Subject: Driverless narrow-aisle turret truck

Hello,

We are a young company that automates pallet stores for food wholesalers. We need a driverless turret truck that serves the racks on both sides of a very narrow aisle. Two trucks must be working at our pilot customer soon, and after that we expect 20 a year.

The load is 1,500 kg at a load centre of 600 mm, on 800 x 1,200 mm pallets taken by the 800 mm side. The highest beam is at 7.2 m, and the truck must pass a 4.1 m door with its mast down. Stored pallets stand 1,827 mm apart across the aisle. Steel guide rails, 100 mm high, run along it 1,700 mm apart. Outside the aisles there are guide wires in the floor and reflectors on the columns. Forks must hang on an ISO 2328 class 2A carrier, so that we can exchange them.

We want at least 1.7 m/s with the load low, 0.4 m/s lifting, and four hours of work between charges at about 20 pallets an hour. The empty truck may weigh 9.5 t at most because of the floor slab. The halls are dry, with level floors. People work at the aisle ends, so the truck must sense them in both directions, and they must be able to stop it from either side. ISO 3691-4 applies.

We aim for about EUR 150,000 a truck, with no more than EUR 20,000 of tooling in all.

Our builder has turning, milling, sheet and plate cutting, folding, welding and painting. It buys castings, forgings, gears, mouldings, extrusions, rubber parts, hydraulics and electronics from the usual suppliers.

Please send us a design we can build from.

Regards,
Operations

The designer's answer:

## What the aisle and the load ask

Fully reached out, the load flaps touch the stored pallet. They lie 246 mm from the swivel axis, so the head must traverse 1,827 - 2 x 246 = 1,335 mm.

The load then stands 668 + 838 = 1,506 mm beside the truck's middle. It gives 14.7 kN x 1.506 m = 22 kNm, and arm and forks bring this to about 26 kNm across the mast. This case sizes the mast. With the forks forward, the load lies 1,923 mm ahead of the load axle and tips with 28 kNm. This case sizes the ballast.

## Layout choices

| Choice | Taken | What loses, and why |
|---|---|---|
| Mast | Fixed frame and two moving frames, plus carriage | One moving frame: 3,950 long under a 4.1 m door, less 840 of overlap, gives 2 x 3,110 = 6.2 m; 7.2 m is needed |
| Traverse | Two racks, two pinions on one shaft | One cylinder can't hold the load's 13 kNm tilt. The weight rollers, 89 apart, would see 148 kN |
| Swivel | Two cylinders and a chain in the arm | A 300 mm slewing drive widens the arm by 61 a side and leaves 23 a side in the turn, not 54 |
| Traction motor | Fixed upright over the steered wheel | A motor that steers drags its heavy phase cables through 180° |
| Structure | Cut plate and rolled channel, welded | Castings need patterns, which the tooling budget can't spread over 20 trucks |

Two load wheels stand in the legs and one driven wheel at the rear, 1,345 mm apart.

## Staying upright within 9.5 t

The ballast is 1,730 kg of plain slabs, most of it about 1.2 to 1.3 m behind the load axle. It holds about 21 kNm. The 900 kg battery, 1.02 m behind the axle, adds 9 kNm. The same steel nearer the axle would do less, and the slab limits what we can add.

## A mast that resists sideways load

The rails are 152 mm channel with 19 mm walls. Rollers take the fore-and-aft moment. Greased acetal pads take the sideways one: on the middle frame they stand 595 apart, so 26 / 0.595 = 44 kN, or 14 MPa on the bevelled and drilled face. Shims set 0.15 mm of play.

A web stiffens the inner frame, and a closed box the middle one. The fixed frame has 25 mm side plates, a ribbed wall and a 51 mm yoke behind the moving frames.

Two 55 mm rams lift the middle frame, and chains lift the inner frame twice as fast. Each ram carries up to 42 kN. With clamps only on the barrel's lower two thirds, ram and barrel would stand 4,055 mm free when fully out. Pinned at both ends, and with the barrel's 395,000 mm⁴ throughout, they would buckle at 50 kN. Barely a fifth over the load is too little under a raised pallet, so a third clamp holds each barrel at its gland and leaves 3,040 mm free. Pinned there, the ram's 449,000 mm⁴ would buckle at π² x 210,000 x 449,000 / 3,040² = 101 kN. The barrel is held again 1,015 mm lower, so once the clamps' 0.5 mm of play is taken up it resists tilting with 3 x 210,000 x 395,000 / 1,015 = 245 kNm per radian. This raises the π² to 16.5 and the buckling load to 168 kN, four times the load; cylinder makers commonly ask for about threefold. The margin is to be proved in the load test. A 75 mm ram lifts the carriage first, because it needs about 115 bar against 140.

## What each axis needs and gets

| Axis | Needs | Gets |
|---|---|---|
| Drive | 2% of 10.1 t laden: 2.0 kN | 30 Nm x 20 / 0.18 m = 3.3 kN; 7.2 kN peak |
| Steering | 33 kN x 0.6 x 35 mm = 690 Nm, estimated | 4.8 Nm x 300 x 0.62 = 890 Nm |
| Main lift | 68 kN, plus 15 kN of pad drag reached out | 4,752 mm² at 180 bar = 85 kN |
| Free lift | 25 kN, plus 7 kN of drag | 4,418 mm² at 180 bar, halved by the chains = 39.8 kN, rated 39.5 |
| Traverse | 2 t at 0.5 m/s², plus 5% rolling: 2 kN | 240 Nm x 20/24 x 0.95 / 0.05 m = 3.8 kN |
| Swivel | The load's 1,313 kg m² brought to 15°/s in 0.5 s, plus lean: 0.85 kNm | 1,583 mm² at 155 bar on 45 mm = 1.1 kNm |

The swivel chain pulls 24.5 kN, against a breaking load of 80 kN. The load's tilt puts 13.2 kNm / 0.524 m = 25 kN on each traverse mesh. The root stress is 25,000 x 2.8 / (51 x 5) = 275 MPa, so the pinions are case-hardened.

Reached out, one load tyre carries an estimated 6.1 t. The 45 mm axle then bends with about 2.7 kNm, or 300 MPa, which asks for quenched and tempered 42CrMo4.

The motor brake and two wheel brakes stop the truck with 4.4 + 4.7 = 9.1 kN, about a tenth of its laden weight.

## Materials and processes at 20 a year

| Pieces | Material | Process, and what it asks |
|---|---|---|
| Chassis, mast and arm plates | S355 | Plasma or laser cut, drilled, welded; flat outlines |
| Mast rails | S355 channel | Sawn, drilled, straightened after welding |
| Cabinet, doors, covers | S235, 2 to 6 mm | Laser cut, some folded with one 3.5 mm radius |
| Ballast | S235 | Flame cut; plain blocks |
| Hubs, pulleys, spacers | S355, C45 | Turned |
| Axles, racks, ring gear | 42CrMo4 | Turned or sawn, teeth cut |
| Traverse pinions | 16MnCr5 | Hobbed, hardened |
| Side pads | Acetal | Sawn, milled |
| Edge rails, control plate | Aluminium 6061-T6 | Sawn or cut, drilled |

The bearing plates of the pinion shaft are screwed and pinned in after welding, so no weld pulls their seats out of line.

## Bought units

To get the pilot trucks out soon, we buy the motors, wheel gearbox, slewing bearing, cylinders, valves, roller bearings, leaf chains, forged forks, battery and all sensors. The battery is 48 V, 630 Ah. Delivery times are still to be asked, so the pilot date is open.

## Seeing, stopping and finding the way

Safety scanners look forward and to the rear. The front one looks under the head, so the truck travels with the head raised. Safety edges run along both sides. Stop buttons stand on both legs, both braces and both rear corners. A navigation laser reads the reflectors and two antennas the floor wires.

## Hoses and cables

One energy chain links body and mast. A second, beside the mast, carries the antenna and height-switch leads. Four hoses and one cable follow the lift chains over grooved pulleys, and those for the head go on through a third energy chain along the traverse. The camera lead crosses the swivel in a free bow. Two pipes beside the mast are a plugged spare.

## Assembly and service

1. Weld and paint the chassis; fit ballast and wheels.
2. Fit the steering motor, lift in the steered unit from below and screw it down through the plate from above, then fit the other two motors and the tank from above.
3. Shim the pads, nest the mast frames, run in the carriage with its finished arm, and lower in the free-lift ram.
4. Set the mast plumb on shims; its bolt holes leave 4 mm each way.
5. Lower the cabinet over the motors; fit battery, cables and covers.

A load axle draws outward, so a wheel is changed with the mast in place. The battery rolls out sideways.

## Check against the brief

| Target | Verdict |
|---|---|
| 1,500 kg at 600 mm | To be tested: axis forces suffice, except that the main lift has only 2% over the load plus an estimated drag, and by calculation the side rams buckle at four times their load; stability, buckling of the side rams and proof load to be tested |
| 7.2 m beam | Met: fork top runs from 60 to 8,160 mm |
| 4.1 m door | Met: 3,700 mm over the cap screws |
| Pallets 1,827 apart | Met: stowed load and head 1,665 wide, 81 a side; turning 1,719, 54 a side |
| Guide rails 1,700 apart | Met: 1,694 over the rollers |
| ISO 2328 class 2A | Met: carrier 407 high, 76 above the fork's underside |
| 1.7 m/s, load low | Not shown: 1.98 m/s takes 2,100 rpm through 20:1 on the 360 mm wheel, 1.7 takes 1,800; the motor's data must confirm it |
| 0.4 m/s lift | Not shown: 0.45 m/s takes 64 l/min, 0.4 takes 4,752 mm² x 0.2 m/s = 57 l/min; pump and motor are to be checked for it |
| Four hours a charge | To be tested: 30 kWh allows a mean of 7.6 kW, or 6.0 with a fifth kept back; 20 pallets an hour leave 3 min each, to be timed |
| 9.5 t empty | To be weighed: the pieces as drawn point to 8.6 t |
| Sensing and stopping | Devices fitted; function to be tested |
| ISO 3691-4 | To be tested |
| EUR 150,000, EUR 20,000 tooling | Not costed; cut plate, rolled channel and catalogue units serve it |

These weak spots stay open:

- With the load at full height, the truck is estimated to tip forward on a 4.3% slope with the forks forward, and sideways on 6.2% reached out. It is for level floors only. Above the free lift it is held to 0.3 m/s. Full braking, at 9% of its weight, would pass the 4.3%, so the safety controller bars travel there while the forks turn or point forward. For a load stowed sideways the limit has yet to be worked out; if it is under 9%, the brakes must act more softly above the free lift. At any height it also bars travel while the head is reached out, which it reads from the range sensor and the swivel encoder. The slopes must be recalculated from weighed pieces; 9.5 - 8.6 = 0.9 t is left for more ballast.
- The head is estimated to lean about 15 mm at full lift and reach. How the controls correct this is to be settled.
- Pad drag takes the side rams to 83 of their 85 kN. The drag must be measured before release; if it is over 85 - 68 = 17 kN, the hydraulics need more than 180 bar.
- The camera lead needs its whole length at one end of the swivel. A longer one must be fitted.

design.py (build123d, millimetres) builds the pieces and their assembly, and ends with product, the parts list, where each made piece names the folder of its shop programs. Part 1 of 6:

FILE: design.py
"""Driverless very-narrow-aisle turret truck, 1,500 kg. The rear face is x = 0, the load lies toward -x."""
import math
from functools import cache

from build123d import *


X, Y, Z = Vector(1, 0, 0), Vector(0, 1, 0), Vector(0, 0, 1)
CUT = Mode.SUBTRACT
PITCH = {3: 0.5, 4: 0.7, 5: 0.8, 6: 1.0, 8: 1.25, 10: 1.5, 12: 1.75, 16: 2.0, 20: 2.5}

# Stock plate and sheet
T2, T3, T4, T5, T6, T10, T13, T16, T19 = 1.9, 3.04, 3.42, 4.76, 6.35, 9.53, 12.7, 15.88, 19.05
T25, T32, T38, T51, T76, T152 = 25.4, 31.75, 38.1, 50.8, 76.2, 152.4
FOLD = 3.5  # inside radius of all folds
SHIM = 1.52  # middle thickness of a shim; each is picked to suit at assembly
GAP = 2  # seam between covers
SEAT_FIT, BOND = 0.04, 0.1  # interference of an N7 bearing seat; bonding coat under a tread
SUNK_HEAD = 2.24  # ISO 10642 head across, per diameter
GROMMET_D, CABLE_WAY = 32, (130, 60)

# Chassis
HALF, CLEAR, TOP = 725, 45, 668
BODY_X, LEG_X, LEG_TOP = -790, -1835, 314
SKIN, SKIRT_IN = HALF - T3, HALF - T13
SIDE_OUT = 545
SIDE_IN, SIDE_Y = SIDE_OUT - T32, SIDE_OUT - T32 / 2
WHEEL_BAY = SKIRT_IN - SIDE_OUT
FLOOR = CLEAR + T25
UPRIGHT_TOP, SILL, SILL_STEP, BUMPER = 1256, 128, (-175, 168), 210
WHEEL_SLOT = 260
APERTURE, NOSE_TAB = 597, (175, 365)
HOOD_Z, HOOD_H, HOOD_RISE, HOOD_D, HOOD_HALF, HOOD_FRONT = 120, 143, 95, 118, 168, 95
HOOD_SCREWS = [(s * 184, z) for s in (-1, 1) for z in (140, 190)]
BUMPER_SCREWS, NOSE_L = [(s * y, 66) for s in (-1, 1) for y in (190, 550)], 122
DECK_BOLTS = (-600, -380, -80)
BEAM_BACK, BEAM_BOLTS, BEAM_Z = -1345, (-320, -60, 60, 320), UPRIGHT_TOP - T51 / 2
BEAM_HOLE, FOOT_HOLE = 24, 28  # the mast has 4 of room each way on its bolts, and is set plumb on shims
BALLAST_Y, BALLAST_BOLTS = SKIN - T152 / 2, (400, 580)
BALLAST_SCREWS = [(s * BALLAST_Y + d, 190) for s in (-1, 1) for d in (-30, 30)]
TIE_BOLTS = [(-330, 320), (330, 320)]  # through the inner ballast
# The rear ballast lies on both sides of the drive wheel, as far from the load axle as it can
SLAB_X, SLAB_L, SLAB_IN, SLAB_BOLT, SLAB_Z = -280, 510, 245, 170, [CLEAR + 5 + (k + 0.5) * T152 for k in range(2)]
SLAB_BOLTS = [(SLAB_X + s * SLAB_BOLT, z) for z in SLAB_Z for s in (-1, 1)]
STRIP_X, STRIP_L, STRIP_Z = -932, 1530, SILL - 19.05
STRIP_SCREWS = [-700, -350, 0, 350, 700]
GUIDES = [(-1778, 108), (-72, 78)]  # x and underside of the roller brackets
GUIDE_Y, GUIDE_D, GUIDE_BOLTS = 787, 120, (28, 62)
LEG_STOP, BRACE_STOP = (-1794, 615), (-1332, 1050)
ANTENNAS = (-1230, -900)
FLOOR_WINDOWS = [(-1670, 210, 400), (-1330, 80, 880), (-1065, 220, 900)]  # x, length and width
FRONT_SCANNER_X = -1904  # the frame plate passes in front of it

# Load wheels
AXLE_X, LOAD_D, LOAD_W, RIM_D = -1615, 343, 160, 280  # a load that stands out sideways puts 6 t on one tyre
AXLE_Z, WHEEL_Y = LOAD_D / 2, SIDE_OUT + WHEEL_BAY / 2
WHEEL_BEARING, AXLE_HOLE = (45, 85, 28), 45.5  # BS2-2209-2RS; the holes are drilled in line after welding
WHEEL_SHIM = (WHEEL_BAY - LOAD_W) / 2
BRAKE_POCKET, WHEEL_BRAKE_R, ROTOR_R, BRAKE_LEAD_Z = (240, 60), 90, 75, AXLE_Z + 95  # a brake lies in each hub
WHEEL_SEATS = (BRAKE_POCKET[1], LOAD_W - WHEEL_BEARING[2])

# Drive and steering
DRIVE_X, DRIVE_D, DRIVE_W = -270, 360, 130
DRIVE_Z, PLATE_Z = DRIVE_D / 2, 494
PLATE_TOP = PLATE_Z + T32
STEER_M, RING_TEETH, STEER_TEETH, RING_Z, RING_W = 3, 100, 20, 424, 30
STEER_Y = STEER_M * (RING_TEETH + STEER_TEETH) / 2
LAY_Y, SPUR_RATIO, BEVEL_RATIO = 125, 4, 5
SLEW_OUTER_R, SLEW_INNER_R, HUB_BOLT_R = 130, 85, 55
SLEW_D, SLEW_RECESS, PILOT_D, PILOT_FIT = 290, 3, 130, 0.05  # motor, slewing ring, ring gear and gearbox are centred on each other
MOTOR_BOLT, STEER_BOLT, PUMP_BOLT, PUMP_SCREW = 80, 43, 98, 61
MOTOR_H, BRAKE_H, BRAKE_BOLT_R = 360, 60, 68
# The traction motor's shaft slides into the gearbox and the brake's disc on greased splines, ISO 14 6x23x28 and 6x21x25: root, crest, tooth
DRIVE_SPLINE, BRAKE_SPLINE, SPLINE_TEETH, SPLINE_PLAY, SPLINE_LEAD = (23, 28, 6), (21, 25, 5), 6, 0.06, 1
PUMP_AT, TANK_AT = (-240, 385), (-240, -335)
TANK_L, TANK_W, TANK_H = 340, 320, 420  # 44 l, of which the rams draw 19
TANK_TOP = PLATE_TOP + 2 * T6 + TANK_H
TANK_BOLTS = [(sx * 183, sy * 130) for sx in (-1, 1) for sy in (-1, 1)]
VALVE_AT, FILTER_AT, SUCTION_AT, SUCTION_Z = (0, -70), (80, 85), (-105, 90), 440
REDUCER_AT = (-20, 30, 80)  # on the lift valve block

# Cabinet
ROOF, DECK = 1900, TOP + T13
CEILING = ROOF - T6
DOOR_X, DOOR_ARC, DOOR_R, HOOD_SEAM = -85, (-740, 1082), 780, 1495
POST_Y, LINTEL, SPLIT_Y = 592, 1875, 150
DOOR_KNOBS = [(-704, 1643), (-312, 1643)]
DOOR_SCREWS, COVER_SCREWS, LOW_SCREWS = [(-765, 740), (-103, 740)], [(-682, 190), (-190, 190)], [(s * SIDE_Y, 265) for s in (-1, 1)]
COVER_KNOBS = [(-646, 517), (-210, 517)]
REAR_KNOBS = [(115, z) for z in (736, 1273, 1810)]
REAR_SCREWS = [(175, z) for _, z in REAR_KNOBS]
DOOR_Y, HINGE_X, HINGE_Z = POST_Y - 3 * GAP, 7, (800, 1740)
LOW_KNOBS = [(y, PLATE_Z + T32 / 2) for y in (-SIDE_Y, 0, SIDE_Y)]
VENTS = [(-695, 28, 4, 1783, 104), (-584, 32, 10, 1309, 124), (-208, 28, 4, 830, 104)]  # first x, pitch, count, z, length
GRIPS = [(-705, 1309), (-171, 1309)]
SIDE_LAMP, REAR_LAMP, SOCKET_Z, LAMP_SCREW, SOCKET_SCREW = (-170, 608), 608, 425, 50, 59
BUTTON_Y, STOP_Z, BUTTON_Z = 665, 1348, (1296, 1262, 1225)
DISPLAY_AT, CRADLE_AT, PLUG_AT = (450, 1623), (250, 1445), (205, 1290)
POST_AT, POST_W, POST_H, POST_FLANGE, POST_BOLT, LEVEL_H = (-708, -390), 101.6, 355, 160, 66, 50
POST_TOP = ROOF + 2 * T10 + POST_H
FAN_AT = (-653, 1783)
BATTERY_X, BATTERY_RAIL, BATTERY_BOLT = -595, 125, 665
ROLLER_BAR_X, ROLLER_BAR_SCREW, ROLLER_BAR_SLOT = 70, 600, 6  # the far screw has 3 of room each way along the bar
PARTITION_X, PARTITION_Z = -428, 1080
PANEL_X, PANEL_Z = PARTITION_X + T6 + T10, 1475  # face of the control plate
PANEL_SCREWS = [(y, z) for y in (-475, 475) for z in (-360, 0, 360)]
UNITS = {  # y, z on the control plate, width, height, depth
    "Traction inverter": (-10, -220, 220, 230, 90), "Pump inverter": (290, -220, 290, 230, 100), "Steering inverter": (-225, -260, 150, 120, 55),
    "Main contactor": (-385, -110, 120, 90, 80), "Main fuse": (-385, -270, 120, 50, 40), "Traction fuse": (-225, -40, 120, 50, 40), "Steering fuse": (-225, -130, 120, 50, 40),
    "Converter": (300, 50, 200, 110, 60), "Fuse box": (-345, 45, 200, 60, 40),
    "Vehicle computer": (-300, 270, 260, 170, 70), "Safety controller": (10, 270, 250, 110, 110), "Guidance unit": (300, 270, 180, 120, 60)}
BOARD_AT, BOARD_L, BOARD_W, BOARD_HOLES = (10, 50), 200, 110, [(sx * 94, sy * 49) for sx in (-1, 0, 1) for sy in (-1, 1)]
BOARD_PLUGS = {"valves": (-76, -44), "contactor": (-56, -44), "brake": (-36, -44), "wheels": (-16, -44), "lamps": (84, 24), "supply": (72, -44), "fans": (72, 44), "stop": (36, 44)}
SOCKET_PITCH, SOCKET_ROW, FIELD_UNIT, CHASSIS_MODULE_Z = 24, 35, (290, 60, 30), 450
LAMP_WAY = 620

# Mast
RAIL_W, RAIL_H, RAIL_T = 152.4, 63.5, 19.05
RAIL_BACK = -1700
RAIL_X = RAIL_BACK - RAIL_W / 2
OUTER_Y, NEST = 450, 82
MIDDLE_Y, INNER_Y, CARRIAGE_Y = (OUTER_Y - k * NEST for k in (1, 2, 3))
FOOT, MAST_TOP = FLOOR + SHIM + T25, 3690
STAGE_Z, STAGE_L = 130, 3540
# Mast rollers take the load's moment fore and aft. Greased pads on shims take the 26 kNm across: 33 to 43 kN on a pad, 14 MPa at most
# The middle frame's pads run on the mast's side plates, close to both frames' webs; the others run on the next rails
STAGE_ROLLERS, MIDDLE_PADS, INNER_PADS, FREE_ROLLERS, FREE_PADS = (130, 715), (45, 640), (35, 810), (160, 680), (65, 775)
PAD_W, PAD_L, PAD_SCREW, PAD_SINK, PAD_FIT, PAD_PLAY = 76.2, 50, 20, 13, 0.4, 0.15
PAD_BUSH, PAD_FLANGE, PAD_FLANGE_T, PAD_BUSH_ROOM = 12.5, 16, 2, 0.5
PAD_BLOCK_L, PAD_X, PAD_STACK = 66, RAIL_X + 13, SHIM + T19 + PAD_PLAY
PAD_FLOOR, PAD_SEAT_H = NEST - RAIL_T - PAD_STACK, 90
REST_Y, REST_W, FOOT_OPENING = INNER_Y - 24, 50.8, 230
BOX_Y, BOX_BACK, BOX_SPLIT, BOX_TOP, ENCLOSURE_X = 400, -1445, 1985, 3500, -1150
WALL_FRONT, WALL_WINDOWS, WALL_RIBS = BOX_BACK - T16, (2265, 2765), (2515, 3000)  # of the upper wall
YOKE_Z, YOKE_BACK, YOKE_EAR = BOX_TOP - T51, -1345, (-1385, 505)
WALL_HOLES = [(y, 550 + 307 * k) for y in (-180, 180) for k in range(5)]
SHELF_Z, SHELF_SIDE, SHELF_REAR, LID_SIDE = 2022, -1300, 195, -1325
MAST_BOLTS = [(x, s * 450) for s in (-1, 1) for x in (-1650, -1545)]
RAM_X, RAM_Y, RAM_TOP, STROKE = -1445, 447, 3230, 2700
RAM_D, FREE_D = 55, 75  # at 115 bar against 139 the free lift always runs first
LEAK_Z = RAM_TOP - 20  # the whole bore is under pressure, so the leak ports lie in the glands, between seal and wiper
CLAMP_Z, CLAMP_Y = (1420, 2165), 506
GLAND_CLAMP_Z = RAM_TOP - 50  # it leaves 3,040 free under the raised crosshead, so a side ram buckles at four times its load
CROSSHEAD_Z, CROSSHEAD_Y, CHEEK_BOLT, CHEEK_SCREW = 3520, 510, (-1457, 3416), (-18, -122)
TIE_PITCH, INNER_TIES, ANCHOR_TIE_Z, TIE_H = 660, (205, 900, 3575), 1425, 150
MIDDLE_TIES = [STAGE_Z + PAD_SEAT_H + T32 / 2 + TIE_PITCH * k for k in range(5)]
# A web behind the inner frame and a closed box behind the middle frame take the moment of a load that stands out sideways
MIDDLE_WEB_Y, MIDDLE_FRONT, MIDDLE_DEPTH, INNER_WEB_Y = BOX_Y - T25 - PAD_STACK, 80, 170, INNER_Y - 6
MIDDLE_SIDE_W, MIDDLE_PAD_X, PULLEY_WAY = MIDDLE_DEPTH + 15, (MIDDLE_FRONT + T4 + MIDDLE_DEPTH) / 2, (220, 3300)
INNER_WEB_Z, MIDDLE_SIDE_L = (STAGE_Z, INNER_TIES[-1] + TIE_H / 2), (CROSSHEAD_Z - STAGE_Z) / 2
CHAIN_Y, HOSE_Y, PULLEY_R, PULLEY_BEARING = 70, 121, 84, (40, 68, 38)  # SL04 5008-PP, two rows of rollers
PULLEY_D, PULLEY_ROOT, PULLEY_W, PULLEY_BORE, CHAIN_GROOVE = 180, 150, 108, 60.325, 27
HOSE_OFF, HOSE_CLAMP_Z = 20, (2990, 690)
MAIN_ADJUST, FREE_ADJUST = 125, 75  # 110 and 60 of take-up: 3% of the main and the free-lift chains
CHAIN_D, SLACK_Z, SLACK_WALL = 19, (3335, 690), 10  # a switch's plunger leans on each chain beside its adjuster
KEEPER_R, KEEPER_FLAT, KEEPER_REACH, KEEPER_SCREW, RAM_EYE = PULLEY_D / 2 + 3, 39, 84, 24, 40
PULLEY_SEAT, CIRCLIP_D, CIRCLIP_W = CHAIN_GROOVE - PULLEY_BEARING[2] / 2, 71, 2.65  # DIN 472 groove for 68
# ISO 4347 sheave for leaf chain BL 646, which is 37.4 over its pins; the crosshead stands close over it as the chain's keeper
PULLEY_GROOVES = [(PULLEY_ROOT, middle - w / 2, middle + w / 2) for middle, w in ((CHAIN_GROOVE, 40), (CHAIN_GROOVE + HOSE_Y - CHAIN_Y, 50))]
MAIN_PULLEY, OUTER_LUG_Z, INNER_LUG_Z = (WALL_FRONT - HOSE_OFF - PULLEY_R, 3420), 3080, 235
FREE_X, FREE_BASE, FREE_L, STEADY_Z = -1768, STAGE_Z + T32, 1490, 1400
RAISED = 330  # the carriage stands this far above its lowest place
FREE_PULLEY = (FREE_X, FREE_BASE + FREE_L + 95 + RAISED / 2)
PIPE_Y, PIPE_X, PIPE_Z = -488, (-1580, -1490, -1470), (3050, 3143, 2615, 2560, 2200)
PIPE_CLIPS = (2660, 3085)
FEED_X, FEED_Y, FEED_Z, FEED_SCREW = (-1817, -1770), -580, (806, 985), 12
TUBE_D, TUBE_X, TUBE_Z, TUBE_TOP, TUBE_STAY_Z = 69.85, -1917, 545, 2045, 1917
TUBE_Y = -OUTER_Y - T13 - TUBE_D / 2
LOOP_Y, LOOP_W, LOOP_ENDS = -605, 70, [(-1541, 1550), (-1688, 980)]
SWAG_Y, SWAG_W, SWAG_BOLT, SWAG_ENDS = -461, 90, 57, [(-1366, 2010), (-845, 1720)]
MAST_SWITCH_Y, MAST_SWITCH_Z, HEIGHT_ENCODER, MAST_MODULE_AT = -405, (3290, 3530), (-1387, 150), (-1245, -60)
RADIO_AT, RADIO_UNIT = (-1230, -300), (130, 80, 40)
# The lower switch marks the top of the lift and the upper one the lowered mast, so neither flag passes the other's switch
FLAG_Z = (MAST_SWITCH_Z[0] - STROKE + 50, MAST_SWITCH_Z[1])
SWAG_WAY_Z, SIDE_WAY_X, SIDE_WAY_Z, FLOOR_WAY = 1850, -1361, 2190, (60, 112)
JUNCTION_X, JUNCTION_Z = (-1552, -1526, -1480, -1415), 2150
TEE_STUBS, TUBE_SCREWS, CROSSHEAD_SCREW = (-55, 115), (((-X - Y).normalized(), 1977), (-Y, 940), (-Y, 826)), (-1523, 485)
ROLLER_R, STOP_BOLT = 57, 30
STOP_BLOCKS = (FREE_PADS[0] - (PAD_BLOCK_L + T32) / 2, FREE_PADS[1] + STROKE + (PAD_BLOCK_L + T32) / 2)

# Carriage and traverse frame
FRAME_Z, FRAME_HALF, FRAME_FACE = 761, 281, -1990
FRAME_X, FRAME_BACK = FRAME_FACE + T32 / 2, FRAME_FACE + T32
CARRIAGE_ROLLERS, CARRIAGE_PADS = ([STAGE_Z + z + RAISED for z in row] for row in (FREE_ROLLERS, FREE_PADS))
CARRIAGE_TOP, TOP_TIE_D, LEAD_WAY = CARRIAGE_PADS[1] + 40, 88, (-1905, 1085)
CARRIAGE_TIE_Z, CARRIAGE_MODULE_Z, HEIGHT_SENSOR = 500, 1000, (330, 900)
TRACK_W, TRACK_H, TRACK_T, CARRY_Z = 114.3, 57.15, 12.7, 645
TRACK_X, TRACK_Z = FRAME_FACE - TRACK_W / 2, FRAME_HALF - TRACK_H
RACK_M, PINION_TEETH, RACK_W, RACK_D, RACK_TEETH = 5, 20, 50.8, 38.1, 95  # the load's tilt puts 25 kN on each mesh
RACK_BACK, RACK_Z = FRAME_FACE - TRACK_W, TRACK_Z + T13
RACK_HALF = (RACK_TEETH - 1) * math.pi * RACK_M / 2
RACK_SCREWS, RACK_SCREW_X = [-660 + 110 * k for k in range(13)], 13
PINION_R = RACK_M * PINION_TEETH / 2
PINION_X = RACK_BACK - RACK_D + RACK_M - PINION_R
TRAVERSE = 85 * math.pi * RACK_M  # 85 teeth
ARM_Y, ARM_IN = -TRAVERSE / 2, 76.2
ARM_OUT = ARM_IN + T13
FRAME_Y = TRAVERSE / 2 + ARM_OUT
END_SCREWS, RANGE_SENSOR, RANGE_BEAM = (-200, 0, 200), (-1990, 1102), -19
END_THREAD, END_THREAD_L, END_HOLE = 16, 28, 17.5  # the end plates stop the laden arm, and alone keep it on its tracks
FRAME_SCREWS = [(s * y, 180) for s in (-1, 1) for y in (660, 700)]
# The traverse's energy chain, 28 x 52, rolls on a tray between the frame and the arm
LINK_H, LINK_W, LINK_R, LINK_X, LINK_TOP = 28, 52, 70, FRAME_FACE - 32, 916
TRAY_Z, LINK_ENDS, LINK_BEND = LINK_TOP - LINK_H - 2 * LINK_R, (-30, ARM_Y + 35), 60
END_WINDOW, HOSE_SLOT = (-171, -16, -28, 162), (-50, -8, 874, LINK_TOP)  # the chain's bend runs out through the far end plate's window

# Arm
SWIVEL_X, ARM_BACK, ARM_TOP, ARM_BOTTOM = -2700, -2055, 1147, 365
HORN_Z, HORN_X, HEAD_ROLLER_Y, STUB_L = 291, -1997, 44.5, 24
BEARING_Z, SHAFT_BEARING, SHAFT_D = 187, (50, 90, 28), 60.325  # BS2-2210-2RS; each carries 36 kN
PINION_HUB, PINION_HUB_D, PINION_BORE = RACK_Z - BEARING_Z - T32, 66, 48
PINION_KEY, PIVOT_KEY = (14, 9, 63), (18, 11, 50)
SHAFT_KEY = RACK_Z + RACK_W - 0.5 - PINION_KEY[2] / 2
LEDGE_Y, LEDGE_FRONT, PLATE_PIN = 61, -66, 70
LEDGE_SCREWS = [(x, s * LEDGE_Y) for x in (-45, 35) for s in (-1, 1)]
SEAT_HOLES = [(x, s * 38) for x in (-42, 85) for s in (-1, 1)]  # for the mill's screws
# The orbit motor has the SAE A flange, ISO 3019-1 82-2, and a 32 mm shaft
ORBIT_SPIGOT, ORBIT_BOLT, ORBIT_FLANGE, ORBIT_SHOULDER, ORBIT_SHAFT = (82.55, 6.35), 53.2, 18, 11.5, 68
MOTOR_TEETH, MOTOR_STEP, MOTOR_STEP_X, MOTOR_KEY = 24, T19, -60, (10, 8, 45)
MOTOR_OFF, MOTOR_HUB, MOTOR_PINION_L = RACK_M * (PINION_TEETH + MOTOR_TEETH) / 2, RACK_Z - BEARING_Z - MOTOR_STEP - ORBIT_SHOULDER, ORBIT_SHAFT - ORBIT_SHOULDER + 0.5
MOTOR_KEY_Z = ORBIT_SHAFT - 5 - MOTOR_KEY[2] / 2
PIVOT_BEARING, PIVOT_SHIM = (60, 95, 23), 5  # 32012
SHELF_TOP, LID_SPLIT, LID_FRONT = 900, -2410, -2600
SPROCKET_TEETH, CHAIN_PITCH, SPROCKET_TIP, ROLLER_SEAT, FLANK, SPROCKET_HUB = 11, 25.4, 102, 8.1, 25, (66, 14)  # chain 16B-1H, 80 kN
SPROCKET_R = CHAIN_PITCH / 2 / math.sin(math.pi / SPROCKET_TEETH)
SWIVEL_STROKE, CHAIN_LINKS, ROD_EYE = SPROCKET_TEETH * CHAIN_PITCH / 2, 17, 33
SPARE_STROKE, SWIVEL_STOP, NOSE_RIB = 6, (200, 620), 55  # two bolts set the forks square, short of the cylinders' ends
WEB_X = SWIVEL_X + ROD_EYE + CHAIN_LINKS * CHAIN_PITCH / 2
LID_SCREWS, COWL_SCREWS, SHELF_SCREWS = (-2370, -2040), (-2570, -2440), (-2725, -2625)
RACK_SENSOR, VALVE_PLUGS, HEAD_LIGHT_X, BOX_WAY = (-125, -45), (-4, 42), 20, (-72, 90)
BOX_X, BOX_Z, BOX_W, BOX_H, BOX_D, BOX_LOCK, BOX_SCREW = -2325, (592, 913), 210, 318, 130, -68, 105

# Fork carrier: ISO 2328 class 2A, 407 high with 16 mm lips, 76 above the fork's underside
FORK_L, FORK_W, FORK_T, FORK_X, FORK_FACE = 1200, 120, 50, 200, 238
FORK_Z = 10 + RAISED
HOOK_PLAY = 1  # the hooks take the carrier's plate at its thickest, with its paint
FLAP_T, TIP_T, TIP_SENSOR, TIP_WAY = 8, 12, (30, 36, 8), 6
# Stored loads stand 1,827 apart. Stowed with a 1,200 pallet toward the far side, the head is 1,665 wide and clears them by 81 a side
STOWED = TRAVERSE / 2 - (FORK_FACE + FLAP_T + FORK_L - ARM_OUT - BOX_D) / 2
CARRIER_H, CARRIER_Z, CARRIER_HALF = 407, FORK_Z + 76, 260
HUB_Z = (CARRIER_Z + 15, CARRIER_Z + CARRIER_H - 15 - T51)
NOSE_LOW, NOSE_HIGH = HUB_Z[0] + T32 + PIVOT_SHIM, HUB_Z[1] - PIVOT_SHIM
COLLAR_Z = HUB_Z[1] + T51
CHAIN_Z = COLLAR_Z + 16 + T16 / 2
HUB_HOLES = [(-200, -152), (-95, -105), (95, -105), (200, -152)]  # for the mill's screws
FLAP_SCREWS, WING_SCREWS, CAMERA_Z = (130, 230, 330), [(-390, 245), (-320, 245)], 445


# Features that many pieces share

def outline(*points, mode=Mode.ADD):
    Polygon(*points, align=None, mode=mode)


def symmetric(*points):
    """An outline given on one side of the sketch's upright axis."""
    outline(*points, *[(-a, b) for a, b in reversed(points)])


def rect(x0, x1, y0, y1, r=0, mode=Mode.ADD):
    with Locations(((x0 + x1) / 2, (y0 + y1) / 2)):
        RectangleRounded(x1 - x0, y1 - y0, r, mode=mode) if r else Rectangle(x1 - x0, y1 - y0, mode=mode)


def window(x, y, w, h, r=6):
    rect(x - w / 2, x + w / 2, y - h / 2, y + h / 2, r, CUT)


def block(x0, x1, y0, y1, z0, z1, mode=Mode.ADD):
    with Locations(((x0 + x1) / 2, (y0 + y1) / 2, (z0 + z1) / 2)):
        Box(x1 - x0, y1 - y0, z1 - z0, mode=mode)


def facing(way, points, along=None):
    """A place at each point, with its z axis along way."""
    return [Plane(p, x_dir=along, z_dir=way).location for p in points]


def boss(points, way, d, length, mode=Mode.ADD):
    with Locations(*facing(way, points)):
        Cylinder(d / 2, length, align=(Align.CENTER, Align.CENTER, Align.MIN), mode=mode)


def drill(points, way, d, depth):
    boss(points, way, d, depth, CUT)


def through(points, way, d, reach=160):
    """Holes right through, reaching both ways from the points."""
    drill([Vector(p) - way * reach for p in points], way, d, 2 * reach)


def tap(points, way, d, depth):
    """Blind threads, with the core hole three pitches deeper."""
    drill(points, way, d, depth)
    drill(points, way, round(d - PITCH[d] + 0.01, 1), depth + 3 * PITCH[d])


def countersink(points, way, d):
    with Locations(*facing(way, points)):
        Cone(SUNK_HEAD * d / 2, d / 2, (SUNK_HEAD - 1) * d / 2, align=(Align.CENTER, Align.CENTER, Align.MIN), mode=CUT)


def section(*points):
    """The half section (diameter, z) of a turned piece."""
    with BuildSketch(Plane.XZ) as s:
        outline(*[(d / 2, z) for d, z in points])
    return s.sketch


def sleeve_section(bore, outside, length, edge=0.5):
    b, o, e = bore, outside, 2 * edge
    return section((b + e, 0), (o - e, 0), (o, edge), (o, length - edge), (o - e, length), (b + e, length), (b, length - edge), (b, edge))


def folded(plane, t, *corners):
    """The section of a folded sheet; the metal lies left of the line through the corners."""
    ways = [(Vector(b) - Vector(a)).normalized() for a, b in zip(corners, corners[1:])]
    outside = [t * (a.cross(b).Z > 0) for a, b in zip(ways, ways[1:])]
    with BuildSketch(plane) as s:
        with BuildLine():
            FilletPolyline(*corners, radius=[FOLD + more for more in outside])
            lefts = [Z.cross(w) for w in ways]
            mitres = [lefts[0], *[(a + b) / (1 + a.dot(b)) for a, b in zip(lefts, lefts[1:])], lefts[-1]]
            inside = [Vector(c) + m * t for c, m in zip(corners, mitres)]
            FilletPolyline(*inside, radius=[FOLD + t - more for more in outside])
            Line(corners[0], inside[0])
            Line(corners[-1], inside[-1])
        make_face()
    return s.sketch


def channel(w, h, wall):
    with BuildSketch() as s:
        rect(-w / 2, w / 2, 0, h)
        rect(-w / 2 + wall, w / 2 - wall, wall, h, mode=CUT)
    return s.sketch


def teeth(module, count, backlash=0.25):
    """An involute spur gear of 20 degrees, with a tooth on +X."""
    pitch = module * count / 2
    base, tip, root = pitch * math.cos(math.radians(20)), pitch + module, pitch - 1.25 * module
    involute = lambda r: math.tan(a := math.acos(min(base / r, 1))) - a
    half = lambda r: (math.pi * module / 2 - backlash) / (2 * pitch) + involute(pitch) - involute(r)
    at = lambda r, a: Vector(r * math.cos(a), r * math.sin(a))
    start = max(base, root)
    radii = [start, start + 0.3 * (tip - start), start + 0.65 * (tip - start), tip]
    edges, step, heel = [], math.tau / count, half(root) + 0.24 * module / root * (start > root)
    for a in (k * step for k in range(count)):
        for side in (-1, 1):
            edges.append(Edge.make_spline([at(r, a + side * half(r)) for r in radii]))
            if start > root:
                edges.append(Edge.make_three_point_arc(at(root, a + side * heel), at(root + 0.2 * module, a + side * (half(root) + 0.07 * module / root)), at(start, a + side * half(start))))
        edges.append(Edge.make_line(at(tip, a - half(tip)), at(tip, a + half(tip))))
        edges.append(Edge.make_line(at(root, a + heel), at(root, a + step - heel)))
    return Face(Wire.combine(edges)[0])


def spline(size, z, play=0):
    """The section of a straight-sided spline at height z; the play comes off the shaft."""
    root, crest, tooth = (a - play for a in size)
    with BuildSketch(Plane.XY.offset(z)) as s:
        Circle(root / 2)
        with PolarLocations(crest / 2, SPLINE_TEETH):
            Rectangle(crest / 2, tooth)
        Circle(crest / 2, mode=Mode.INTERSECT)
    return s.sketch


def circle_of(r, count, z=0, start=0):
    return [(r * math.cos(a), r * math.sin(a), z) for a in (math.radians(start + 360 * k / count) for k in range(count))]


def corners(a, b, z=0):
    return [(sx * a, sy * b, z) for sx in (-1, 1) for sy in (-1, 1)]


def moved(points, *shift):
    return [Vector(p) + Vector(shift) for p in points]


def keyseat(at, way, w, length, depth):
    """A round-ended seat along Z for a DIN 6885 key; at lies on the shaft's surface."""
    with BuildSketch(Plane(at, x_dir=Z, z_dir=way)) as s:
        SlotOverall(length, w)
    extrude(s.sketch, amount=-depth, mode=CUT)


def case(w, h, d):
    """The housing of a bought unit, on a base with a screw hole at each side."""
    block(-w / 2, w / 2, -h / 2, h / 2, 0, 6)
    block(16 - w / 2, w / 2 - 16, -h / 2, h / 2, 6, d)
    through(case_holes(w, h), Z, 6.6, 7)


def case_holes(w, h, z=0):
    return corners(w / 2 - 8, h / 2 - 15, z) if h > 200 else [(8 - w / 2, 0, z), (w / 2 - 8, 0, z)]


def links(path, height, width, pitch):
    """The links of an energy chain along a path in the XZ plane."""
    count = round(path.length / pitch)
    pins = [path @ (k / count) for k in range(count + 1)]
    parts = []
    for k, (a, b) in enumerate(zip(pins, pins[1:])):
        link, inset = Plane((a + b) / 2, x_dir=b - a, z_dir=Y), 2 * (k % 2)
        with BuildSketch(mode=Mode.PRIVATE) as cheek:
            SlotCenterToCenter((b - a).length, height - inset / 2)
        for y in (inset - width / 2, width / 2 - inset - 6):
            parts.append(Solid.extrude((link.offset(y) * cheek.sketch).face(), Y * 6))
        for v in (1 - height / 2, height / 2 - 6):
            parts.append(link * Solid.make_box(pitch * 0.45, 5, width - 8, Plane((-pitch * 0.225, v, 4 - width / 2))))
    return parts


# Standard parts

@cache
def make_cap_screw(d, length):
    head, key = {3: (5.5, 2.5), 4: (7, 3), 6: (10, 5), 8: (13, 6), 10: (16, 8), 12: (18, 10), 16: (24, 14), 20: (30, 17)}[d]
    with BuildPart() as p:
        revolve(section((0, -length), (d, -length), (d, 0), (head, 0), (head, 0.9 * d), (head - 0.2 * d, d), (0, d)), Axis.Z)
        with BuildSketch(Plane.XY.offset(d)):
            RegularPolygon(key / 2, 6, major_radius=False)
        extrude(amount=-0.55 * d, mode=CUT)
    return p.part


@cache
def make_button_screw(d, length):
    head, key = {3: (5.7, 2), 6: (10.5, 4), 8: (14, 5), 10: (17.5, 6)}[d]
    with BuildPart() as p:
        revolve(section((0, -length), (d, -length), (d, 0), (head, 0), (head, 0.1 * d), (0.85 * head, 0.28 * d), (1.25 * key, 0.55 * d), (0, 0.55 * d)), Axis.Z)
        with BuildSketch(Plane.XY.offset(0.55 * d)):
            RegularPolygon(key / 2, 6, major_radius=False)
        extrude(amount=-0.35 * d, mode=CUT)
    return p.part


@cache
def make_sunk_screw(d, length):
    with BuildPart() as p:
        revolve(section((0, -length), (d, -length), (d, (1 - SUNK_HEAD) * d / 2), (SUNK_HEAD * d, 0), (0, 0)), Axis.Z)
        with BuildSketch():
            RegularPolygon({8: 5, 10: 6}[d] / 2, 6, major_radius=False)
        extrude(amount=-0.38 * d, mode=CUT)
    return p.part


@cache
def make_hex_bolt(d, length):
    with BuildPart() as p:
        with BuildSketch():
            RegularPolygon(0.75 * d, 6, major_radius=False)
        extrude(amount=0.625 * d)
        boss([(0, 0, 0)], -Z, d, length)
    return p.part


@cache
def make_nut(d):
    with BuildPart() as p:
        with BuildSketch():
            RegularPolygon(0.75 * d, 6, major_radius=False)
            Circle(d / 2, mode=CUT)
        extrude(amount={16: 14.8, 20: 18}[d])
    return p.part


@cache
def make_lock_nut(d):
    low, high = {16: (14.8, 19.6), 20: (18, 24)}[d]
    with BuildPart() as p:
        add(make_nut(d))
        revolve(section((d, low), (1.41 * d, low), (1.2 * d, high), (d, high)), Axis.Z)
    return p.part


@cache
def make_magnet(d, h):
    with BuildPart() as p:
        boss([(0, 0, 0)], Z, d, h)
    return p.part


def make_knob():
    with BuildPart() as p:
        revolve(section((0, -10), (6, -10), (6, 0), (30, 0), (30, 3), (24, 6), (0, 6)), Axis.Z)
        block(-8, 8, -1.2, 1.2, 3, 6, CUT)
    return p.part


@cache
def make_key(w, h, length):
    with BuildPart() as p:
        block(0, h, -w / 2, w / 2, -length / 2, length / 2)
    return p.part


def make_pinion_key():
    """Its round end nests in the shaft's seat; the end washer shuts it in."""
    w, h, length = PINION_KEY
    with BuildPart() as p:
        block(0, h, -w / 2, w / 2, (w - length) / 2, length / 2)
        boss([(0, 0, (w - length) / 2)], X, w, h)
    return p.part


def make_circlip():
    """DIN 472 ring for a bore of 68, as it sits in its groove."""
    with BuildPart() as p:
        with BuildSketch():
            Circle(CIRCLIP_D / 2 - 0.02)
            with Locations((1, 0)):
                Circle(30.3, mode=CUT)
            rect(0, CIRCLIP_D, -8, 8, mode=CUT)
        extrude(amount=-2.5)
        through([(31.2, s * 11.5, 0) for s in (-1, 1)], Z, 2.5)
    return p.part


@cache
def make_cable_frame(wall):
    """Snap-in edge guard for a cable way."""
    w, h = CABLE_WAY
    with BuildPart() as p:
        for grow, z, height in ((8, 0, 2), (-0.4, -wall - 0.1, wall + 0.1), (1.2, -wall - 2.1, 2)):
            with BuildSketch(Plane.XY.offset(z)):
                RectangleRounded(w + grow, h + grow, 14 + grow / 2)
                RectangleRounded(w - 6, h - 6, 11, mode=CUT)
            extrude(amount=height)
    return p.part


@cache
def make_grommet(d, wall):
    with BuildPart() as p:
        revolve(section((d - 5, 2), (d + 6, 2), (d + 6, 0), (d - 0.2, 0), (d - 0.2, -wall - 0.1), (d + 1.2, -wall - 0.1), (d - 1, -wall - 4), (d - 5, -wall - 4)), Axis.Z)
    return p.part


def rolling_row(bore, outside, width, play):
    """The row of rollers, which rides on the inner ring and in the outer ring's race."""
    d = bore + 0.4 * (outside - bore)
    return section((d - 1, width / 4 - play), (d + 6 + 2 * play, width / 4 - play), (d + 6 + 2 * play, 0.75 * width + play), (d - 1, 0.75 * width + play))


@cache
def make_inner_ring(bore, outside, width):
    with BuildPart() as p:
        revolve(sleeve_section(bore, bore + 0.4 * (outside - bore), width), Axis.Z)
        revolve(rolling_row(bore, outside, width, 0), Axis.Z)
    return p.part


@cache
def make_outer_ring(bore, outside, width):
    with BuildPart() as p:
        revolve(sleeve_section(bore + 0.4 * (outside - bore) + 0.1, outside, width), Axis.Z)
        revolve(rolling_row(bore, outside, width, 0.04), Axis.Z, mode=CUT)
    return p.part


# Chassis

def make_side_plate():
    with BuildPart() as p:
        with BuildSketch(Plane.XZ) as s:
            outline((LEG_X + T13, CLEAR), (-T19, CLEAR), (-T19, BUMPER), (-T3, BUMPER), (-T3, TOP), (BODY_X, TOP), (BODY_X, 740),
                    (-1453, UPRIGHT_TOP), (-1602, UPRIGHT_TOP), (-1602, 1006), (-1486, 724), (-1450, 580), (-1450, LEG_TOP), (LEG_X + T13, LEG_TOP))
            outline((-1318, 959), (-1215, 654), (-1215, 402), (-960, 531), (-960, 673), mode=CUT)
            fillet(s.face().inner_wires()[0].vertices(), 5)
            with Locations((BODY_X, TOP)):
                Circle(4, mode=CUT)  # clears the deck's edge
        extrude(amount=T32 / 2, both=True)
        through([(AXLE_X, 0, AXLE_Z)], Y, AXLE_HOLE)
        through([(x, 0, z) for x, z in ((LEG_STOP[0], 240), (-860, 150))], Y, 22)  # cable ways
        through([(AXLE_X, 0, BRAKE_LEAD_Z)], Y, 14)
        through([(AXLE_X + a, 0, AXLE_Z + b) for a, b, _ in circle_of(WHEEL_BRAKE_R, 4, start=45)], Y, 11)
        through([(x, 0, z) for x, z in SLAB_BOLTS], Y, 22)
        through([(BRACE_STOP[0] + x, 0, BRACE_STOP[1]) for x, _, _ in case_holes(110, 85)], Y, 6)
        tap([(x, 0, TOP) for x in DECK_BOLTS], -Z, 12, 26)
        tap([(-T3, 0, z) for _, z in (LOW_KNOBS[0], LOW_SCREWS[0])], -X, 6, 12)
    return p.part


def make_floor():
    with BuildPart() as p:
        with BuildSketch():
            rect(RAIL_BACK - RAIL_W, -540, -SIDE_IN, SIDE_IN)
            rect(FRONT_SCANNER_X - 52, RAIL_BACK, -75, 75, 10)
            for x in ANTENNAS:
                window(x, 0, 60, 220, 15)
            for x, length, width in FLOOR_WINDOWS:
                window(x, 0, length, width, 30)
        extrude(amount=T25)
        through([(x, y, 0) for x, y in MAST_BOLTS], Z, 20)
        through([(RAM_X, s * RAM_Y, 0) for s in (-1, 1)], Z, 44)
        through([(x, a, 0) for x in ANTENNAS for a, _, _ in case_holes(280, 80)] + [(FRONT_SCANNER_X, a, 0) for a, _, _ in case_holes(132, 100)], Z, 6)
    return p.part


def make_bulkhead():
    with BuildPart() as p:
        with BuildSketch(Plane.YZ):
            rect(-SIDE_IN, SIDE_IN, FLOOR, TOP)
            window(0, 608, 360, 70, 25)  # hose way
        extrude(amount=T25)
        through([(0, y, z) for y, z in TIE_BOLTS], X, 22)
        through([(0, a, CHASSIS_MODULE_Z) for a, _, _ in case_holes(*FIELD_UNIT[:2])], X, 6)
    return p.part


def make_wing():
    with BuildPart() as p:
        with BuildSketch(Plane.YZ):
            outline((0, CLEAR), (0, TOP), (SIDE_OUT - SKIN, TOP), (SIDE_OUT - SKIN, SILL), (-WHEEL_BAY, SILL), (-WHEEL_BAY, CLEAR))
        extrude(amount=T13 / 2, both=True)
        through([(0, SIDE_OUT - BALLAST_Y, z) for z in BALLAST_BOLTS], X, 17.5)
    return p.part


def make_skirt():
    with BuildPart() as p:
        with BuildSketch(Plane.XZ):
            outline((LEG_X + T13, CLEAR), (-T19, CLEAR), (-T19, SILL_STEP[1]), SILL_STEP, (SILL_STEP[0], SILL), (BODY_X, SILL), (BODY_X, LEG_TOP), (LEG_X + T13, LEG_TOP))
        extrude(amount=T13 / 2, both=True)
        through([(AXLE_X, 0, AXLE_Z)], Y, AXLE_HOLE)
        through([(-1782, 0, 233), (-860, 0, 70)], Y, 14)
        through([(STRIP_X + x, 0, STRIP_Z) for x in STRIP_SCREWS], Y, 8)
        through([(x + s * GUIDE_BOLTS[0], 0, z + GUIDE_BOLTS[1]) for x, z in GUIDES for s in (-1, 1)], Y, 12)
    return p.part


def make_leg_front():
    with BuildPart() as p:
        block(0, T13, -(HALF - SIDE_IN) / 2, (HALF - SIDE_IN) / 2, 0, LEG_TOP - CLEAR)
    return p.part


def make_leg_cap():
    with BuildPart() as p:
        block(LEG_X + T13 - LEG_STOP[0], AXLE_X - WHEEL_SLOT / 2 - LEG_STOP[0], -WHEEL_BAY / 2, WHEEL_BAY / 2, -T5 / 2, T5 / 2)
        through([(0, WHEEL_Y - LEG_STOP[1], 0)], Z, 22.5)  # IEC 60947-5-1 button hole, in a wall of 6 at most
    return p.part


def make_leg_top():
    with BuildPart() as p:
        block(AXLE_X + WHEEL_SLOT / 2 - BODY_X, 0, -WHEEL_BAY / 2, WHEEL_BAY / 2, -T13, 0)
    return p.part


def make_rear_plate():
    with BuildPart() as p:
        with BuildSketch(Plane.YZ):
            symmetric((APERTURE, CLEAR), (APERTURE, BUMPER), (NOSE_TAB[0], BUMPER), NOSE_TAB)
        extrude(amount=-T19)
        through([(0, y, z) for y, z in BUMPER_SCREWS], X, 10)
        through([(0, 0, 280)], X, 24)  # scanner lead
        through([(0, y, 180) for y, _, _ in case_holes(140, 110)] + [(0, y, z) for y, z in HOOD_SCREWS], X, 6)
    return p.part


def make_rear_corner():
    with BuildPart() as p:
        block(-T19 / 2, T19 / 2, -HALF, -APERTURE, CLEAR, TOP)
        through([(0, y, z) for y, z in BALLAST_SCREWS[:2]], X, 11)
    return p.part


def make_nose_base():
    with BuildPart() as p:
        with BuildSketch() as s:
            outline((0, -150), (NOSE_L, -95), (NOSE_L, 95), (0, 150))
            fillet(s.vertices().group_by(Axis.X)[-1], 20)
        extrude(amount=T16)
        tap([(NOSE_L, 0, T16 / 2)], -X, 8, 14)
    return p.part


def make_nose_hood():
    """The walls round the rear scanner; z = 0 is their lower edge."""
    half = [(T3, -200), (T3, -HOOD_HALF), (HOOD_D, -HOOD_FRONT)]
    with BuildPart() as p:
        extrude(folded(Plane.XY, T3, *half, *[(x, -y) for x, y in reversed(half)]), amount=HOOD_H)
        through([(0, y, z - HOOD_Z) for y, z in HOOD_SCREWS], X, 6.6, 6)
        block(HOOD_D - 10, HOOD_D, -14, 14, 12, 70, CUT)
    return p.part


# The hood's roof: its underside runs from the walls' inner edge up to the ridge
EAVES = [Vector(HOOD_D - T3, s * (HOOD_FRONT - 2), HOOD_Z + HOOD_H) for s in (-1, 1)]
SLOPE = Vector(T3 - HOOD_D, 0, HOOD_RISE)
HIP_EAVE = Vector(T3 - HOOD_D, HOOD_HALF - HOOD_FRONT, 0)


def make_hood_roof():
    with BuildPart() as p:
        block(0, (EAVES[1] - EAVES[0]).length, 0, SLOPE.length, 0, T3)
    return p.part


def make_hood_hip():
    with BuildPart() as p:
        with BuildSketch():
            outline((0, 0), (HIP_EAVE.length, 0), tuple((X * SLOPE.length).rotate(Axis.Z, HIP_EAVE.get_angle(SLOPE)))[:2])
        extrude(amount=T3 / 2, both=True)
    return p.part


def make_crossbeam():
    with BuildPart() as p:
        with BuildSketch(Plane((0, 0, 0), x_dir=Y, z_dir=-Z)):
            symmetric((SIDE_IN, BEAM_BACK - BOX_BACK), (SIDE_IN, -150), (RAM_Y + 47, -150), (RAM_Y + 47, 42 + T5), (RAM_Y - 47, 42 + T5), (RAM_Y - 47, T5))
        extrude(amount=T51 / 2, both=True)
        through([(0, y, 0) for y in BEAM_BOLTS], X, BEAM_HOLE)
    return p.part


def make_beam_shim():
    """It sets the mast plumb fore and aft, and is dropped in over the slack bolts."""
    with BuildPart() as p:
        with BuildSketch(Plane.YZ):
            RectangleRounded(2 * BEAM_BOLTS[-1] + 70, T51, 4)
            with Locations(*[(y, -T25) for y in BEAM_BOLTS]):
                SlotCenterToCenter(T51, 18, rotation=90, mode=CUT)
        extrude(amount=T5)
    return p.part


def make_drive_plate():
    with BuildPart() as p:
        with BuildSketch():
            rect(-240, -DRIVE_X - T3, -SIDE_IN, SIDE_IN)
            window(-130, 385, 56, 130, 26)  # hose way
            window(200, -115, 84, 100, 26)  # cable way
            window(TANK_AT[0] + SUCTION_AT[0] - DRIVE_X, TANK_AT[1] + SUCTION_AT[1], 110, 116, 26)  # for the tank's outlet
        extrude(amount=T32)
        through([(0, 0, 0)], Z, PILOT_D)
        drill([(0, 0, 0)], Z, SLEW_D, SLEW_RECESS)
        through([(0, STEER_Y, 0)], Z, 50)
        through([(PUMP_AT[0] - DRIVE_X, PUMP_AT[1], 0)], Z, 150)
        through(circle_of(SLEW_OUTER_R, 6), Z, 13.5)
        through(corners(MOTOR_BOLT, MOTOR_BOLT) + moved(corners(PUMP_BOLT, PUMP_BOLT), PUMP_AT[0] - DRIVE_X, PUMP_AT[1], 0), Z, 12)
        through(moved(corners(STEER_BOLT, STEER_BOLT), 0, STEER_Y, 0) + moved(TANK_BOLTS, TANK_AT[0] - DRIVE_X, TANK_AT[1], 0), Z, 8)
        tap([(-DRIVE_X - T3, 0, T32 / 2)], -X, 6, 12)
    return p.part


def make_side_ballast():
    front = BODY_X + T13 + T5
    with BuildPart() as p:
        with BuildSketch(Plane.XZ):
            outline((front, SILL), (SILL_STEP[0] - 5, SILL), (SILL_STEP[0] - 5, SILL_STEP[1]), (-T19, SILL_STEP[1]), (-T19, 570), (-300, 570), (-300, TOP - 10), (front, TOP - 10))
        extrude(amount=T152 / 2, both=True)
        tap([(front, 0, z) for z in BALLAST_BOLTS], X, 16, 32)
        tap([(-T19, y + BALLAST_Y, z) for y, z in BALLAST_SCREWS[:2]], -X, 10, 26)
        for s in (-1, 1):
            tap([(x, s * T152 / 2, z) for x, z in COVER_KNOBS + COVER_SCREWS], -s * Y, 6, 12)
    return p.part


def make_ballast_shim():
    """It fills the room that the side ballast needs to go in; its thickness is picked to suit the bay as welded."""
    with BuildPart() as p:
        with BuildSketch(Plane.YZ):
            rect(-60, 40, BALLAST_BOLTS[0] - 40, BALLAST_BOLTS[1] + 40, 6)
            with Locations(*[(40, z) for z in BALLAST_BOLTS]):
                SlotCenterToCenter(80, 18, mode=CUT)
        extrude(amount=T5 / 2, both=True)
    return p.part


def make_rear_ballast():
    """Its origin lies on the side plate."""
    with BuildPart() as p:
        with BuildSketch():
            rect(-SLAB_L / 2, SLAB_L / 2, 0, SIDE_IN - SLAB_IN, 15)
        extrude(amount=T152 / 2, both=True)
        tap([(s * SLAB_BOLT, 0, 0) for s in (-1, 1)], Y, 20, 44)
    return p.part


def make_inner_ballast():
    with BuildPart() as p:
        with BuildSketch(Plane.YZ):
            rect(-495, 495, FLOOR, 560, 15)
        extrude(amount=T51)
        through([(0, y, z) for y, z in TIE_BOLTS], X, 22)
    return p.part


def make_edge_rail():
    with BuildPart() as p:
        Box(STRIP_L, 19.05, 38.1)
        through([(x, 0, 0) for x in STRIP_SCREWS], Y, 9)
    return p.part


def make_safety_edge():
    with BuildPart() as p:
        with BuildSketch(Plane.YZ) as s:
            rect(-40, 0, -44, 0)
            fillet(s.vertices().group_by(Axis.X)[0], 18)
            rect(-33, -8, -35, -9, 10, CUT)
        extrude(amount=STRIP_L / 2, both=True)
    return p.part


def make_guide_bracket():
    with BuildPart() as p:
        with BuildSketch(Plane.YZ):
            outline((0, 0), (88.9, 0), (88.9, T13), (T13, T13), (T13, 88.9), (0, 88.9))
        extrude(amount=55, both=True)
        through([(s * GUIDE_BOLTS[0], 0, GUIDE_BOLTS[1]) for s in (-1, 1)], Y, 13.5)
        through([(0, GUIDE_Y - HALF, 0)], Z, 17.5)
    return p.part

def make_guide_stud():
    with BuildPart() as p:
        revolve(section((0, -51), (44, -51), (44, -45), (30, -45), (30, -11), (44, -11), (44, 0), (16, 0), (16, 32), (0, 32)), Axis.Z)
    return p.part


def make_guide_roller():
    with BuildPart() as p:
        revolve(section((50, -53), (GUIDE_D, -53), (GUIDE_D, -5), (50, -5), (50, -11.1), (30.1, -11.1), (30.1, -44.9), (50, -44.9)), Axis.Z)
        fillet(p.edges().filter_by(GeomType.CIRCLE).group_by(SortBy.RADIUS)[-1], 6)
    return p.part


# Load wheels

@cache
def make_tyre(d, width):
    with BuildPart() as p:
        revolve(section((RIM_D + BOND, 0), (d - 14, 2), (d, 9), (d, width - 9), (d - 14, width - 2), (RIM_D + BOND, width)), Axis.Z)
    return p.part


def make_load_hub():
    """z = 0 is its inner face, which is open for the brake."""
    seat, depth, (pocket, floor) = WHEEL_BEARING[1] - SEAT_FIT, WHEEL_BEARING[2], BRAKE_POCKET
    with BuildPart() as p:
        revolve(section((pocket + 2, 0), (RIM_D - 2, 0), (RIM_D, 1), (RIM_D, LOAD_W - 1), (RIM_D - 2, LOAD_W), (seat + 2, LOAD_W), (seat, LOAD_W - 1), (seat, LOAD_W - depth),
                        (76.2, LOAD_W - depth), (76.2, floor + depth), (seat, floor + depth), (seat, floor + 1), (seat + 2, floor), (pocket, floor), (pocket, 1)), Axis.Z)
        drill(circle_of(ROTOR_R, 4, floor), Z, 10.5, LOAD_W)
        countersink(circle_of(ROTOR_R, 4, LOAD_W), -Z, 10)
    return p.part


def make_wheel_brake_magnet():
    """Its back lies on the side plate."""
    with BuildPart() as p:
        revolve(section((60, -WHEEL_SHIM), (226, -WHEEL_SHIM), (226, 44), (124, 44), (124, 38.2), (204, 38.2), (204, 27.8), (60, 27.8)), Axis.Z)
        drill(circle_of(WHEEL_BRAKE_R, 4, -WHEEL_SHIM, 45), Z, 10, 18)
    return p.part


def make_wheel_brake_disc():
    floor = BRAKE_POCKET[1]
    with BuildPart() as p:
        revolve(section((100, 28), (200, 28), (200, 38), (120, 38), (120, floor - 15), (180, floor - 15), (180, floor), (100, floor)), Axis.Z)
        drill(circle_of(ROTOR_R, 4, floor), -Z, 10, 15)
    return p.part


def make_load_axle():
    """It is drawn outward, so a wheel is changed with the mast in place."""
    low, high = 1, HALF - SIDE_IN - 1
    with BuildPart() as p:
        revolve(section((0, low), (43, low), (44.98, low + 1), (44.98, high - 1), (43, high), (0, high)), Axis.Z)
        tap([(0, 0, low)], Z, 16, 34)
        tap([(0, 0, high)], -Z, 16, 34)
    return p.part


@cache
def make_sleeve(bore, outside, length):
    with BuildPart() as p:
        revolve(sleeve_section(bore, outside, length), Axis.Z)
    return p.part


def make_wheel_shim():  # faced to suit the bay as welded
    return make_sleeve(45.2, 56, WHEEL_SHIM)


def make_wheel_sleeve():
    return make_sleeve(45.2, 56, WHEEL_SHIM + WHEEL_SEATS[0])


def make_wheel_spacer():
    return make_sleeve(45.2, 56, WHEEL_SEATS[1] - WHEEL_SEATS[0] - WHEEL_BEARING[2])


@cache
def make_washer(bore, outside):
    with BuildPart() as p:
        with BuildSketch():
            Circle(outside / 2)
            Circle(bore / 2, mode=CUT)
        extrude(amount=T6)
    return p.part


def make_axle_washer():
    return make_washer(17.5, 58)


def make_end_washer():
    return make_washer(13.5, 50)


def make_pinion_washer():
    return make_washer(13.5, 64)


def make_motor_washer():
    return make_washer(9, 44)


def make_beam_washer():
    return make_washer(17.5, 50)


def make_foot_washer():
    return make_washer(22, 56)


def make_pivot_washer():
    return make_washer(17.5, 80)


# Drive and steering; the gearbox housing's z = 0 is the floor under the steering axis

def make_slewing_outer():
    with BuildPart() as p:
        d, h = SLEW_D - PILOT_FIT, 36 + SLEW_RECESS
        revolve(section((220.1, 0), (d, 0), (d, h - 0.5), (d - 1, h), (220.1, h), (220.1, 24), (232.1, 18), (220.1, 12)), Axis.Z)
        through(circle_of(SLEW_OUTER_R, 6), Z, 12)
    return p.part


def make_slewing_inner():
    with BuildPart() as p:
        revolve(section((PILOT_D, -4), (220, -4), (220, 12.05), (231.9, 18), (220, 23.95), (220, 32), (PILOT_D, 32)), Axis.Z)
        through(circle_of(SLEW_INNER_R, 6), Z, 13.5)
        drill(circle_of(SLEW_INNER_R, 6, 32), -Z, 20, 13)
    return p.part


def make_ring_gear():
    with BuildPart() as p:
        extrude(teeth(STEER_M, RING_TEETH), amount=RING_W, dir=Z)
        through([(0, 0, 0)], Z, PILOT_D)
        through(circle_of(SLEW_INNER_R, 6), Z, 13.5)
    return p.part


def make_steering_pinion():
    with BuildPart() as p:
        extrude(teeth(STEER_M, STEER_TEETH), amount=RING_W, dir=Z)
        through([(0, 0, 0)], Z, 28)
        block(0, 17.3, -4, 4, 0, RING_W, CUT)  # DIN 6885 keyway 8
    return p.part


def make_gearbox_housing():
    head = RING_Z - 20
    with BuildPart() as p:
        with BuildSketch(Plane.XY.offset(head)):
            with Locations((0, LAY_Y / 2)):
                SlotCenterToCenter(LAY_Y, 216, rotation=90)
        extrude(amount=-38)
        boss([(0, 0, head)], Z, 210, 20)
        boss([(0, 0, RING_Z)], Z, PILOT_D - PILOT_FIT, RING_W + 8)
        with BuildSketch(Plane.XZ.offset(-72)):
            with Locations((0, DRIVE_Z)):
                Circle(125)
            outline((-110, DRIVE_Z), (110, DRIVE_Z), (80, head - 36), (-80, head - 36))
        extrude(amount=-110)
        boss([(0, 47, DRIVE_Z)], Y, 120, 25)
        drill([(0, 47, DRIVE_Z)], Y, 60.1, 125)
        drill([(0, 84.9, DRIVE_Z)], Y, 226, 70)
        drill([(0, LAY_Y, DRIVE_Z + 80)], Z, 50, 40)
        drill([(0, LAY_Y, DRIVE_Z + 80)], Z, 30.1, head - DRIVE_Z - 83)
        drill([(0, LAY_Y, head - 31.1)], Z, 204, 24.2)
        drill([(0, 0, head - 31.1)], Z, 56, 24.2)
        drill([(0, 0, head - 10)], Z, 40.1, 80)
        drill(circle_of(SLEW_INNER_R, 6, RING_Z), -Z, 12, 20)
    return p.part


def make_gearbox_input():
    with BuildPart() as p:
        revolve(section((0, 0), (50, 0), (50, 24), (40, 24), (40, 90), (DRIVE_SPLINE[1] + 2 * SPLINE_LEAD, 90), (0, 90 - SPLINE_LEAD - DRIVE_SPLINE[1] / 2)), Axis.Z)
        extrude(spline(DRIVE_SPLINE, 40), amount=50, mode=CUT)
    return p.part


def make_gearbox_lay_shaft():
    with BuildPart() as p:
        revolve(section((0, -108), (44, -108), (44, -83), (30, -83), (30, 0), (199, 0), (199, 24), (30, 24), (30, 27), (0, 27)), Axis.Z)
    return p.part


def make_gearbox_output():
    with BuildPart() as p:
        revolve(section((0, 10), (59.9, 10), (59.9, 25), (150, 25), (150, 46.9), (60, 46.9), (60, 85), (220, 85), (220, 102), (60, 102), (60, 170), (0, 170)), Axis.Z)
        drill(circle_of(HUB_BOLT_R, 6, 25), Z, 12, 21.9)
    return p.part
